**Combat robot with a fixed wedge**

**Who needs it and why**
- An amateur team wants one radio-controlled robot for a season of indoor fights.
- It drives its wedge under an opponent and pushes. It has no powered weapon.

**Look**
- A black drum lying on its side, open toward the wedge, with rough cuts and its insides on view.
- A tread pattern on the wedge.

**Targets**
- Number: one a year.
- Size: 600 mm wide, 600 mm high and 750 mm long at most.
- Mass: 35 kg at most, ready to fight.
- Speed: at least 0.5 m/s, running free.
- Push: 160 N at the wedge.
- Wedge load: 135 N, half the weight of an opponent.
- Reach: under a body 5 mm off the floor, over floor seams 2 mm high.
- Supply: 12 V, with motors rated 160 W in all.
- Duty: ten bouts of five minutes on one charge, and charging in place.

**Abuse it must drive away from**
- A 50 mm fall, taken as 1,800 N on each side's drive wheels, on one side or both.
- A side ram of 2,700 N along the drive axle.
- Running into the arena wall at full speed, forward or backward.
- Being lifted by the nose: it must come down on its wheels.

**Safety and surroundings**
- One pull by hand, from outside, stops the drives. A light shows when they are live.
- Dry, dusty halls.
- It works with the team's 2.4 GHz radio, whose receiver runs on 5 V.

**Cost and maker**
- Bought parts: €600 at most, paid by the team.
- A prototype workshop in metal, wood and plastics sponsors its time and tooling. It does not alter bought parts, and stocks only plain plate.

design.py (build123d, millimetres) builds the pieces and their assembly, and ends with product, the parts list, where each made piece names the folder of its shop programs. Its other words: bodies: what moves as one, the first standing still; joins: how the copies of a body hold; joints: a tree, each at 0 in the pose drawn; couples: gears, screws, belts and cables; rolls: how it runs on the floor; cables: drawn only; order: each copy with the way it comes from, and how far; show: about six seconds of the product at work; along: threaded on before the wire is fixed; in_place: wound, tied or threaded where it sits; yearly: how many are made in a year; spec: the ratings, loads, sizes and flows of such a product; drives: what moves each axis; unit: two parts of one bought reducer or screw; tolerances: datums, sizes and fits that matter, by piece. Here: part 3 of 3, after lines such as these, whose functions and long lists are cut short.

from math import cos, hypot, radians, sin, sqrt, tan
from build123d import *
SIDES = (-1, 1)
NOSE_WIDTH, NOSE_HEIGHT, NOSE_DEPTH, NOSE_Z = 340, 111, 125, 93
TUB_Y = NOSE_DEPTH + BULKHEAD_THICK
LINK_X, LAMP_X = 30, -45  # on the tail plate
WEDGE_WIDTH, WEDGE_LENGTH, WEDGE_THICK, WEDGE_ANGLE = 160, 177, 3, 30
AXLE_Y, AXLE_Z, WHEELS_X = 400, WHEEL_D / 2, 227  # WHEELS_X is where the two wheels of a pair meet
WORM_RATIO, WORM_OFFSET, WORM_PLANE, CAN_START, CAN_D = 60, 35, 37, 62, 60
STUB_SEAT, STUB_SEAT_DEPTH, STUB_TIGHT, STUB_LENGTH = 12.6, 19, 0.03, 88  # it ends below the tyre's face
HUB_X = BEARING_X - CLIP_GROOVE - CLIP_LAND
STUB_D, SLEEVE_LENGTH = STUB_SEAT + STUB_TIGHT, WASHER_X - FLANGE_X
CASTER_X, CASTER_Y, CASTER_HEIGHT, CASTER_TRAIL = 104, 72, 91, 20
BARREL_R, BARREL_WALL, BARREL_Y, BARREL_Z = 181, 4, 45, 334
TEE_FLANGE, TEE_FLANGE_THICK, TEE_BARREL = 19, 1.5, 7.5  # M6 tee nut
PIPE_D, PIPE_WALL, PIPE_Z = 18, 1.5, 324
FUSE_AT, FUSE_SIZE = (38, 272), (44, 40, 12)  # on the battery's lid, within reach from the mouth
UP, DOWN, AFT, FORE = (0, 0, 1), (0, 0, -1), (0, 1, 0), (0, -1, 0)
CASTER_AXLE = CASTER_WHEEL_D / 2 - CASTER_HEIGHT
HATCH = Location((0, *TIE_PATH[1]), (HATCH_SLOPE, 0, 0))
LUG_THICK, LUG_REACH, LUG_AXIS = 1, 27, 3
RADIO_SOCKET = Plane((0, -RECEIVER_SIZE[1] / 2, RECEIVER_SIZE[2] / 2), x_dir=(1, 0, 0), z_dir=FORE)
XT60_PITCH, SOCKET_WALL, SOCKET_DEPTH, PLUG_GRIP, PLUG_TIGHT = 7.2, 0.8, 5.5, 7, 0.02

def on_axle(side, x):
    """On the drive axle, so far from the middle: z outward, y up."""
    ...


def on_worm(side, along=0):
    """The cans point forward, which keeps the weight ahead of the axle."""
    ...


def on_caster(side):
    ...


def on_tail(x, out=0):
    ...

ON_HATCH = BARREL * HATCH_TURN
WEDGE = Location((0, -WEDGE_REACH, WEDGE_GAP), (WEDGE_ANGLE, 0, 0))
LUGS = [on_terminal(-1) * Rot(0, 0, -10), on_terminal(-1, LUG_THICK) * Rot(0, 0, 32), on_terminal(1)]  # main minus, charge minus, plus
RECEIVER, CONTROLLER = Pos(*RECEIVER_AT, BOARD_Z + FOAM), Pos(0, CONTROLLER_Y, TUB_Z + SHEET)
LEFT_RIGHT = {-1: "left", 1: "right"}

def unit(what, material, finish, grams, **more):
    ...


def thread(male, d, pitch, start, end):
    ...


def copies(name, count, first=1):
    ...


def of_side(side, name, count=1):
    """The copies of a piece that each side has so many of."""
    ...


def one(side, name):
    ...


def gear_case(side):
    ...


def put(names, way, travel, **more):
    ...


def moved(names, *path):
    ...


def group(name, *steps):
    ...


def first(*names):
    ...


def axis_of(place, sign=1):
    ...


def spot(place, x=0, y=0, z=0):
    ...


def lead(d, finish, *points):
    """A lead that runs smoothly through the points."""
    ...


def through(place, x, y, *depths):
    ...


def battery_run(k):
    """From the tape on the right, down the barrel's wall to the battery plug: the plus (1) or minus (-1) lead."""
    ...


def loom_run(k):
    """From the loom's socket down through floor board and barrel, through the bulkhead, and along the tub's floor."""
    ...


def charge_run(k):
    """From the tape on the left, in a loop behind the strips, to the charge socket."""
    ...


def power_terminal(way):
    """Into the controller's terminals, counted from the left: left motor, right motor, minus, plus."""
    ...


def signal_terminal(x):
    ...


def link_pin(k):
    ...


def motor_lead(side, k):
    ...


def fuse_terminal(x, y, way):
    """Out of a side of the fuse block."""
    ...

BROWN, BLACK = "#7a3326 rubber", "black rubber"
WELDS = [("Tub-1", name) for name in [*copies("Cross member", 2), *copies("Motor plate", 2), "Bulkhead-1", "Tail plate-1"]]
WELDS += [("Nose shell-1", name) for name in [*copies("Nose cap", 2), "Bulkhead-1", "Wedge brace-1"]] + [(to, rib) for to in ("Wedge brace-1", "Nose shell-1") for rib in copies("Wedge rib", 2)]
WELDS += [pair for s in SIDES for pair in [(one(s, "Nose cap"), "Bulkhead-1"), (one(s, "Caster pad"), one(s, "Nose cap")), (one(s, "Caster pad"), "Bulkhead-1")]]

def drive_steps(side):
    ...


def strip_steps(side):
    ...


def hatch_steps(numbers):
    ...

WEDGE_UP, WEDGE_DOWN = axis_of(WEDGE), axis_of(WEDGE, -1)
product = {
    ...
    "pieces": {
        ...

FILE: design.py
        "Loom socket": unit("XT60 cable connector 60 A, pins", "PA6", "black plastic", 4), "Battery plug": unit("XT60 cable connector 60 A, sleeves", "PA6", "black plastic", 4),
        "Charge socket": unit("XT30 cable connector 30 A, sleeves", "PA6", "yellow plastic", 2),
        "Motor plug": unit("keyed two-way wiper motor plug 25 A", "PA6", "black plastic", 5), "Radio plug": unit("JST XH plug, 4 ways", "PA6", "black plastic", 0.5),
        "Main holder": unit("screw-down clip for an XT60 connector", "PA6", "black plastic", 1, flexible=True),
        "Charge holder": unit("self-adhesive clip for an XT30 connector", "PA6", "black plastic", 1, flexible=True),
        "Link socket": unit("XT60 panel socket 60 A", "PA6", "yellow plastic", 7), "Link": unit("XT60 removable link 60 A, main switch", "PA6", "red plastic", 9),
        "Lamp": unit("panel indicator lamp 5 V 20 mA, M8 x 1", "PC", "green plastic", 4, threads=[thread(True, 8, 1, (0, 0, 0), (0, 0, -8))]),
        "Barrel grommet": unit("grommet 20 x 25 for a 4 mm wall", "rubber", "black rubber", 4), "Bulkhead grommet": unit("grommet 20 x 25 for 2 mm sheet", "rubber", "black rubber", 3),
        "Tie mount": unit("self-adhesive cable tie mount with tie", "PA6", "black plastic", 2),
        "Main tape": unit("insulating tape 12 mm", "PVC", "black plastic", 0.5, flexible=True), "Charge tape": unit("insulating tape 12 mm", "PVC", "black plastic", 0.3, flexible=True),
        "Shell spacer": unit("nylon spacer 5 x 10 x 15", "PA6", "white plastic", 1),
        **{name: unit("wide washer 6.4 x 18 x 1.6", "steel", "zinc steel", 3) for name in ("Pipe washer", "Barrel washer")},
        "Tee nut": unit("pronged tee nut M6", "steel", "zinc steel", 4, threads=[thread(False, 6, 1, (0, 0, TEE_FLANGE_THICK), (0, 0, -9))]),
        # Machine screws without a lock nut or spring washer are set with medium thread locker, which no join names
        **{name: {"bought": size, "finish": "zinc steel"} for name, size in {
            "Caster nut": "CLINCH M6", "Caster screw": "ISO7380 M6x10", "Deck nut": "CLINCH M4", "Deck screw": "ISO7380 M4x8",
            "Wedge washer": "ISO7089 M6", "Barrel bolt washer": "ISO7089 M6", "Terminal washer": "DIN137 M6", "Stop screw": "WOOD 4x25",
            "Wedge bolt": "ISO7380 M6x16", "Wedge nut": "ISO7040 M6", "Motor screw": "ISO7380 M6x16", "Wheel bolt": "ISO4762 M6x90",
            "Housing screw": "ISO7380 M6x45", "Housing nut": "CLINCH M6", "Dog washer": "ISO7089 M8", "Dog nut": "ISO7040 M8", "Disc screw": "WOOD 3x12",
            "Front barrel bolt": "ISO4762 M6x130", "Rear barrel bolt": "ISO4762 M6x110", "Barrel nut": "ISO7040 M6", "Chock screw": "WOOD 4x70", "Dowel": "ISO2338 6x24",
            "Packer screw": "WOOD 4x40", "Strip screw": "WOOD 4x25", "Back screw": "WOOD 4x25", "Cleat screw": "WOOD 4x35", "Rear strip screw": "WOOD 4x35",
            "Shell screw": "TAPPING 4.2x32", "Pipe screw": "ISO7380 M6x20", "Hatch screw": "ISO7380 M4x14", "Hatch washer": "ISO7089 M4", "Hatch nut": "ISO10511 M4",
            "Terminal bolt": "ISO4017 M6x20", "Wing nut": "DIN315 M6", "Strap screw": "TAPPING 3.5x9.5", "Controller screw": "ISO7380 M4x8", "Holder screw": "WOOD 3x12",
            "Link screw": "ISO7380 M3x10", "Link nut": "ISO10511 M3", "Panel nut": "ISO4035 M8x1"}.items()},
    },
    # The stub axle is held by its press fit alone, in the hub's H7 seat.
    "tolerances": {"Stub axle": {"features": [{"at": [STUB_D / 2, 0, STUB_SEAT_DEPTH / 2], "size": "js6", "ra": 0.8}]}},
    "bodies": {
        "chassis": ["Tub-1"],
        **{f"{name} wheels": [*[one(s, piece) for piece in ("Output gear", "Shaft key", "Drive dog", "Dog washer", "Dog nut")],
                              *[one(s, piece) for piece in ("Bearing inner ring", "Circlip", "Hub", "Stub axle", "Drive disc", "Disc screw", "Washer plate")],
                              *of_side(s, "Wheel centre", 2), *of_side(s, "Tyre", 2), *of_side(s, "Sleeve", 4), *of_side(s, "Wheel bolt", 4)] for s, name in LEFT_RIGHT.items()},
        **{f"{name} {piece.lower()}": of_side(s, piece) for s, name in LEFT_RIGHT.items() for piece in ("Armature", "Caster fork", "Caster wheel")},
    },
    "joins": [
        *[[a, b, "weld"] for a, b in WELDS],  # TIG: stitched on the long seams, full on the nose's corners
        *[[name, one(s, "Caster pad"), "press"] for s in SIDES for name in of_side(s, "Caster nut", 4)],  # clinched: the sheet flows into a knurl and undercut
        *[[name, "Tub-1", "press"] for name in [*copies("Deck nut", 4), *copies("Housing nut", 8)]],  # clinched likewise
        *[[one(s, name), one(s, "Hub"), how] for s in SIDES for name, how in (("Bearing inner ring", "press"), ("Stub axle", "press"), ("Circlip", "snap"))],
        *[[dowel, chock, "press"] for dowel, chock in zip(copies("Dowel", 2), copies("Chock", 2))],
        *[[name, "Floor board-1", "press"] for name in copies("Tee nut", 2)],  # four prongs bite into the plywood
        *[[name, "Floor board-1", "glue"] for name in ["Cheek-1", "Cleat-1", "Battery stop-1", *copies("Sleeper", 2)]],
        ["Back board-1", "Cleat-1", "glue"], ["Hatch pad-1", "Hatch panel-1", "glue"],
        *[[one(s, "Packer"), one(s, "Middle strip"), "glue"] for s in SIDES], *[[one(s, "Rear strip"), "Cleat-1", "glue"] for s in SIDES],
        *[[name, "Pipe-1", "solder"] for name in copies("Pipe plug", 2)],
        # Plugs and link are held by their sprung contacts, and pull out by hand
        *[[a, b, "press"] for a, b in [("Battery plug-1", "Loom socket-1"), ("Radio plug-1", "Receiver-1"), ("Link-1", "Link socket-1")]],
        *[[one(s, "Motor plug"), gear_case(s), "press"] for s in SIDES],
        ["Loom socket-1", "Main holder-1", "snap"], ["Charge socket-1", "Charge holder-1", "snap"],
        ["Barrel grommet-1", "Barrel-1", "snap"], ["Bulkhead grommet-1", "Bulkhead-1", "snap"],
        *[[name, "Tub-1", "glue"] for name in copies("Tie mount", 2)],  # self-adhesive, on degreased steel
        *[[name, "Battery-1", "glue"] for name in copies("Battery terminal", 2)],  # sealed in with epoxy by the battery's maker
        ["Fuse block-1", "Battery-1", "glue"], ["Charge holder-1", "Outer strip-1", "glue"],  # self-adhesive
        ["Receiver pad-1", "Floor board-1", "glue"], ["Receiver-1", "Receiver pad-1", "glue"],  # double-sided foam tape
        ["Battery strap-1", "Battery-1", "tie"], ["Battery strap-1", "Floor board-1", "tie"],  # drawn tight by its cam buckle
    ],
    "joints": [joint for s, name in LEFT_RIGHT.items() for joint in (
        {"name": f"{name} drive", "type": "hinge", "on": "chassis", "moves": f"{name} wheels", "at": spot(on_axle(s, HUB_X)), "axis": [1, 0, 0]},
        {"name": f"{name} worm", "type": "hinge", "on": "chassis", "moves": f"{name} armature", "at": spot(on_worm(s)), "axis": FORE},
        {"name": f"{name} swivel", "type": "hinge", "on": "chassis", "moves": f"{name} caster fork", "at": spot(on_caster(s)), "axis": UP},
        {"name": f"{name} caster", "type": "hinge", "on": f"{name} caster fork", "moves": f"{name} caster wheel", "at": spot(on_caster(s), 0, CASTER_TRAIL, CASTER_AXLE), "axis": [1, 0, 0]})],
    "couples": [{"follows": f"{name} worm", "drive": f"{name} drive", "ratio": -s * WORM_RATIO, "between": [one(s, "Armature"), one(s, "Output gear")], "unit": True} for s, name in LEFT_RIGHT.items()],
    # Each motor runs free at 55 rpm (0.58 m/s), gives 6 N m at 40 rpm and 6.5 A, and would stall with 22 N m at 20 A.
    # The controller is set to 8.5 A a side (8.4 N m, a push of 165 N, 43 W in a jammed motor) and to a ramp of 0.3 s (0.2 g), so that the casters stay down.
    "drives": [{"joint": f"{name} drive", "by": [one(s, "Motor can"), one(s, "Armature")], "rated": 6, "peak": 22, "speed": 330, "brake": False} for s, name in LEFT_RIGHT.items()],
    "rolls": {"along": FORE, "wheels": [wheel for s, name in LEFT_RIGHT.items() for wheel in ([f"{name} drive", *of_side(s, "Tyre", 2)], [f"{name} caster", one(s, "Caster wheel")])]},
    # Rails: 12 V from the battery through the 30 A fuse, the battery plug and the link to the controller, 13 A at rated torque and 17 A at the current limit;
    #        5 V, 0.1 A from the controller; 12 V, 3 A for charging, through the 5 A fuse. No pole is bonded to the chassis.
    # Left and right motor: a 32 A channel of the controller each, by a 2.5 mm2 pair and a keyed plug; a thermal cut-out lies in each motor.
    # Receiver: 5 V and two servo pulses in one four-core lead. The controller mixes them, shorts the motors at neutral and stops them when the pulses fail.
    # Lamp: 5 V, by a two-core lead. Stop: pulling the link cuts drives, receiver and lamp; only the shrouded charge socket stays live. There is no brake, encoder or fan.
    # The battery's leads are made up on the bench and the loom is laid in the open chassis; battery plug and radio plug part them.
    "cables": [
        # battery plus to the fuse block, 6 mm2
        lead(6, BROWN, *[spot(LUGS[2], x, 0, LUG_AXIS) for x in (LUG_REACH, LUG_REACH + 10)], (18, 331, 413), (35, 316, 408), *fuse_terminal(0, FUSE_SIZE[1] / 2, AFT)[::-1]),
        # fuse block to the battery plug, 6 mm2
        lead(6, BROWN, *fuse_terminal(FUSE_SIZE[0] / 2, -8, (1, 0, 0)), (86, 257, 412), (110, 240, 418), (140, 216, 403), *battery_run(1)),
        # battery minus to the battery plug, 6 mm2
        lead(6, BROWN, *[spot(LUGS[0], x, 0, LUG_AXIS) for x in (LUG_REACH, LUG_REACH + 8)], (30, 240, 405), (75, 232, 405), (115, 218, 403), (143, 206, 391), *battery_run(-1)),
        # charging pair, 1.5 mm2
        lead(4, BROWN, *[spot(LUGS[1], x, 0, LUG_AXIS) for x in (LUG_REACH, LUG_REACH + 3)], (-8, 247, 437), (-6, 264, 435), (-22, 283, 424), (-55, 303, 413), (-86, 328, 413), (-110, 339, 408), (-128, 343, 386),
             *charge_run(-1)),
        lead(4, BROWN, *fuse_terminal(-FUSE_SIZE[0] / 2, 12, (-1, 0, 0)), (-36, 289, 405), (-68, 312, 406), (-94, 338, 398), (-123, 348, 372), *charge_run(1)),
        # loom socket to the link, and the link to the controller, 6 mm2
        lead(6, BLACK, *loom_run(1), (61, 378, 83), (42, 410, 110), *link_pin(1)),
        lead(6, BLACK, *link_pin(-1)[::-1], (26, 421, 111), (25, 408, 89), *power_terminal(5)),
        # loom socket to the controller's minus, 6 mm2
        lead(6, BLACK, *loom_run(-1), (59, 398, 74), (52, 417, 75), (37, 423, 77), (21, 415, 80), *power_terminal(4)),
        # receiver to the controller
        lead(3, BLACK, *through(RECEIVER * RADIO_SOCKET.location, 0, 0, PLUG_GRIP, PLUG_GRIP + 10), (-9, 116, 219), (-9, 99, 207), (-8, 87, 184), (-7, 82, 160), (-7, 81, 144),
             (-7, 73, 120), (-6, 81, 95), (-6, 101, 82), (-5, NOSE_DEPTH - 4, 81), (-5, TUB_Y + 6, 80), (-7, 158, 71), (-8, 220, 68), (-8, 280, 74), *signal_terminal(-8)),
        # lamp
        lead(3, BLACK, *through(on_tail(LAMP_X), 0, 0, -16, -23), (-45, 410, 109), (-45, 385, 82), (-45, 310, 74), (-42, 293, 76), (-31, 287.5, 78), (-21, 291, 80.5), *signal_terminal(-18)),
        *[motor_lead(s, k) for s in SIDES for k in SIDES],
    ],
    "order": [
        first("Tub-1"), put(copies("Deck nut", 4), DOWN, 10), *[put(of_side(s, "Housing nut", 4), (-s, 0, 0), 10) for s in SIDES],
        put(copies("Cross member", 2), (1, 0, 0), 290), *[put(one(s, "Motor plate"), (s, 0, 0), 20) for s in SIDES], put("Tail plate-1", AFT, 80),
        group("nose", first("Nose shell-1"), *[put(one(s, "Nose cap"), (s, 0, 0), 20) for s in SIDES],
              *[step for s in SIDES for step in (group(f"{LEFT_RIGHT[s]} pad", first(one(s, "Caster pad")), put(of_side(s, "Caster nut", 4), UP, 10)), put(f"@{LEFT_RIGHT[s]} pad", AFT, 120))],
              put("Bulkhead-1", AFT, 20), group("brace", first("Wedge brace-1"), put(copies("Wedge rib", 2), DOWN, 40)), put("@brace", DOWN, 60)),
        put("@nose", FORE, 30),
        *[put([one(s, piece) for piece in ("Caster plate", "Caster fork", "Caster wheel")], DOWN, 60) for s in SIDES], put(copies("Caster screw", 8), DOWN, 95),
        put("Wedge-1", tuple(Vector(WEDGE_UP) + Vector(FORE)), 30), put(copies("Wedge bolt", 3), WEDGE_UP, 25), *[put(copies(f"Wedge {part}", 3), WEDGE_DOWN, 20) for part in ("washer", "nut")],
        *drive_steps(-1), *drive_steps(1),
        # Tub and nose are still open from above: the loom is laid and tied with these steps, and its two front plugs are left standing out of the nose.
        put("Bulkhead grommet-1", FORE, 20), moved(copies("Tie mount", 2), (-30, 0, 0), (0, 0, 130)),
        put("Controller-1", UP, 130), put(copies("Controller screw", 4), DOWN, 20), *[put(one(s, "Motor plug"), (-s, 0, 0), 20) for s in SIDES],
        put(["Link socket-1", "Lamp-1"], AFT, 80), put(copies("Link screw", 2), AFT, 80), put([*copies("Link nut", 2), "Panel nut-1"], FORE, 25),
        put("Deck-1", UP, 30), put(copies("Deck screw", 4), UP, 20),

        group("barrel", first("Barrel-1"), put("Barrel grommet-1", DOWN, 20),
              group("hatch", first("Hatch strap-1"), put("Hatch panel-1", axis_of(ON_HATCH * HATCH, -1), 40), put("Hatch pad-1", axis_of(ON_HATCH * HATCH, -1), 40), *hatch_steps((3, 4, 5))),
              put("@hatch", axis_of(ON_HATCH), 70), *hatch_steps((1, 2)),
              group("cradle", first("Floor board-1"), put(copies("Tee nut", 2), UP, 15), put(copies("Sleeper", 2), DOWN, 20), put(["Cheek-1", "Battery stop-1"], UP, 25), put(copies("Stop screw", 3), UP, 30),
                    group("stop", first("Cleat-1"), put(["Back board-1", *copies("Rear strip", 2)], FORE, 25), put(copies("Back screw", 2), FORE, 30), put(copies("Rear strip screw", 2), AFT, 40)),
                    put("@stop", UP, 30), put(copies("Cleat screw", 2), DOWN, 45),
                    put(["Receiver pad-1", "Main holder-1"], UP, 20), put(["Receiver-1", "Holder screw-1"], UP, 25),
                    group("battery", first("Battery-1", *copies("Battery terminal", 2)), put("Fuse block-1", UP, 20), *[put([f"Ring lug-{k}", f"Lug sleeve-{k}"], FORE, 8) for k in (1, 2, 3)],
                          moved(copies("Terminal bolt", 2), (0, -24, 0), (0, 0, 30)), put(copies("Terminal washer", 2), AFT, 15), put(copies("Wing nut", 2), AFT, 15)),
                    moved("@battery", (0, 0, 17), (0, -320, 0)), {"put": ["Battery strap-1"], "in_place": "threaded"}, put("Strap screw-1", DOWN, 20)),
              moved("@cradle", (0, -20, 0), (0, 0, 2), (0, -400, 0)),
              *[step for k in (1, 2) for step in (group(f"chock {k}", first(f"Chock-{k}"), put(f"Dowel-{k}", DOWN, 25)), put(f"@chock {k}", DOWN, 30))],
              put(copies("Chock screw", 4), DOWN, 80), *strip_steps(-1), *strip_steps(1), moved("Charge socket-1", (0, 15, 0), (15, 0, 100), (0, -280, 0))),
        # The barrel is held over the chassis while the loom's plugs go up through its grommet and the floor board; then both dowels find their holes.
        put("@barrel", UP, 120), put(copies("Barrel bolt washer", 2), DOWN, 60), put([*copies("Front barrel bolt", 2), *copies("Rear barrel bolt", 2)], DOWN, 180),
        put(copies("Barrel washer", 2), UP, 25), put(copies("Barrel nut", 2), UP, 25),
        group("pipe", first("Pipe-1"), *[put(one(s, "Pipe plug"), (s, 0, 0), 25) for s in SIDES]),
        moved("@pipe", (0, -2, 0), (0, 0, BARREL_Z - PIPE_Z), (0, -190, 0)), *[put(one(s, f"Pipe {part}"), (s, 0, 0), 30) for s in SIDES for part in ("washer", "screw")],
        {"put": ["Main tape-1", "Charge tape-1"], "in_place": "wound"},
        put("Loom socket-1", UP, 25), put("Battery plug-1", (1, 0, 0), 20), put("Radio plug-1", FORE, 20), put("Link-1", AFT, 70),
    ],
    "show": [
        {"light": True, "move": {"roll": 700}, "seconds": 1.5},
        {"light": True, "move": {"left swivel": 180, "right swivel": -180}, "seconds": 0.5},
        {"light": True, "move": {"roll": 200}, "seconds": 1.2},
        {"light": True, "move": {"left swivel": 360, "right swivel": -360}, "seconds": 0.5},
        {"light": True, "move": {"roll": 1200}, "seconds": 2.3},
    ],
    "spec": {
        "grams": 31000,
        "size": [542, None, 521], "volts": 12, "watts": 160,
        # The push asked for at the wedge, and half the weight of an opponent
        "loads": [*[{"on": "Wedge-1", "newtons": newtons, "way": way, "at": spot(WEDGE, 0, WEDGE_LENGTH / 2, WEDGE_THICK)} for newtons, way in ((160, AFT), (135, DOWN))],
                  # Blows, which the robot's own inertia takes up: a fall of 50 mm off an opponent's wedge, and a ram from the side
                  *[{"on": "Hub-2", "newtons": newtons, "way": way, "at": spot(on_axle(1, WHEELS_X))} for newtons, way in ((1800, UP), (2700, (-1, 0, 0)))]],
    },
}
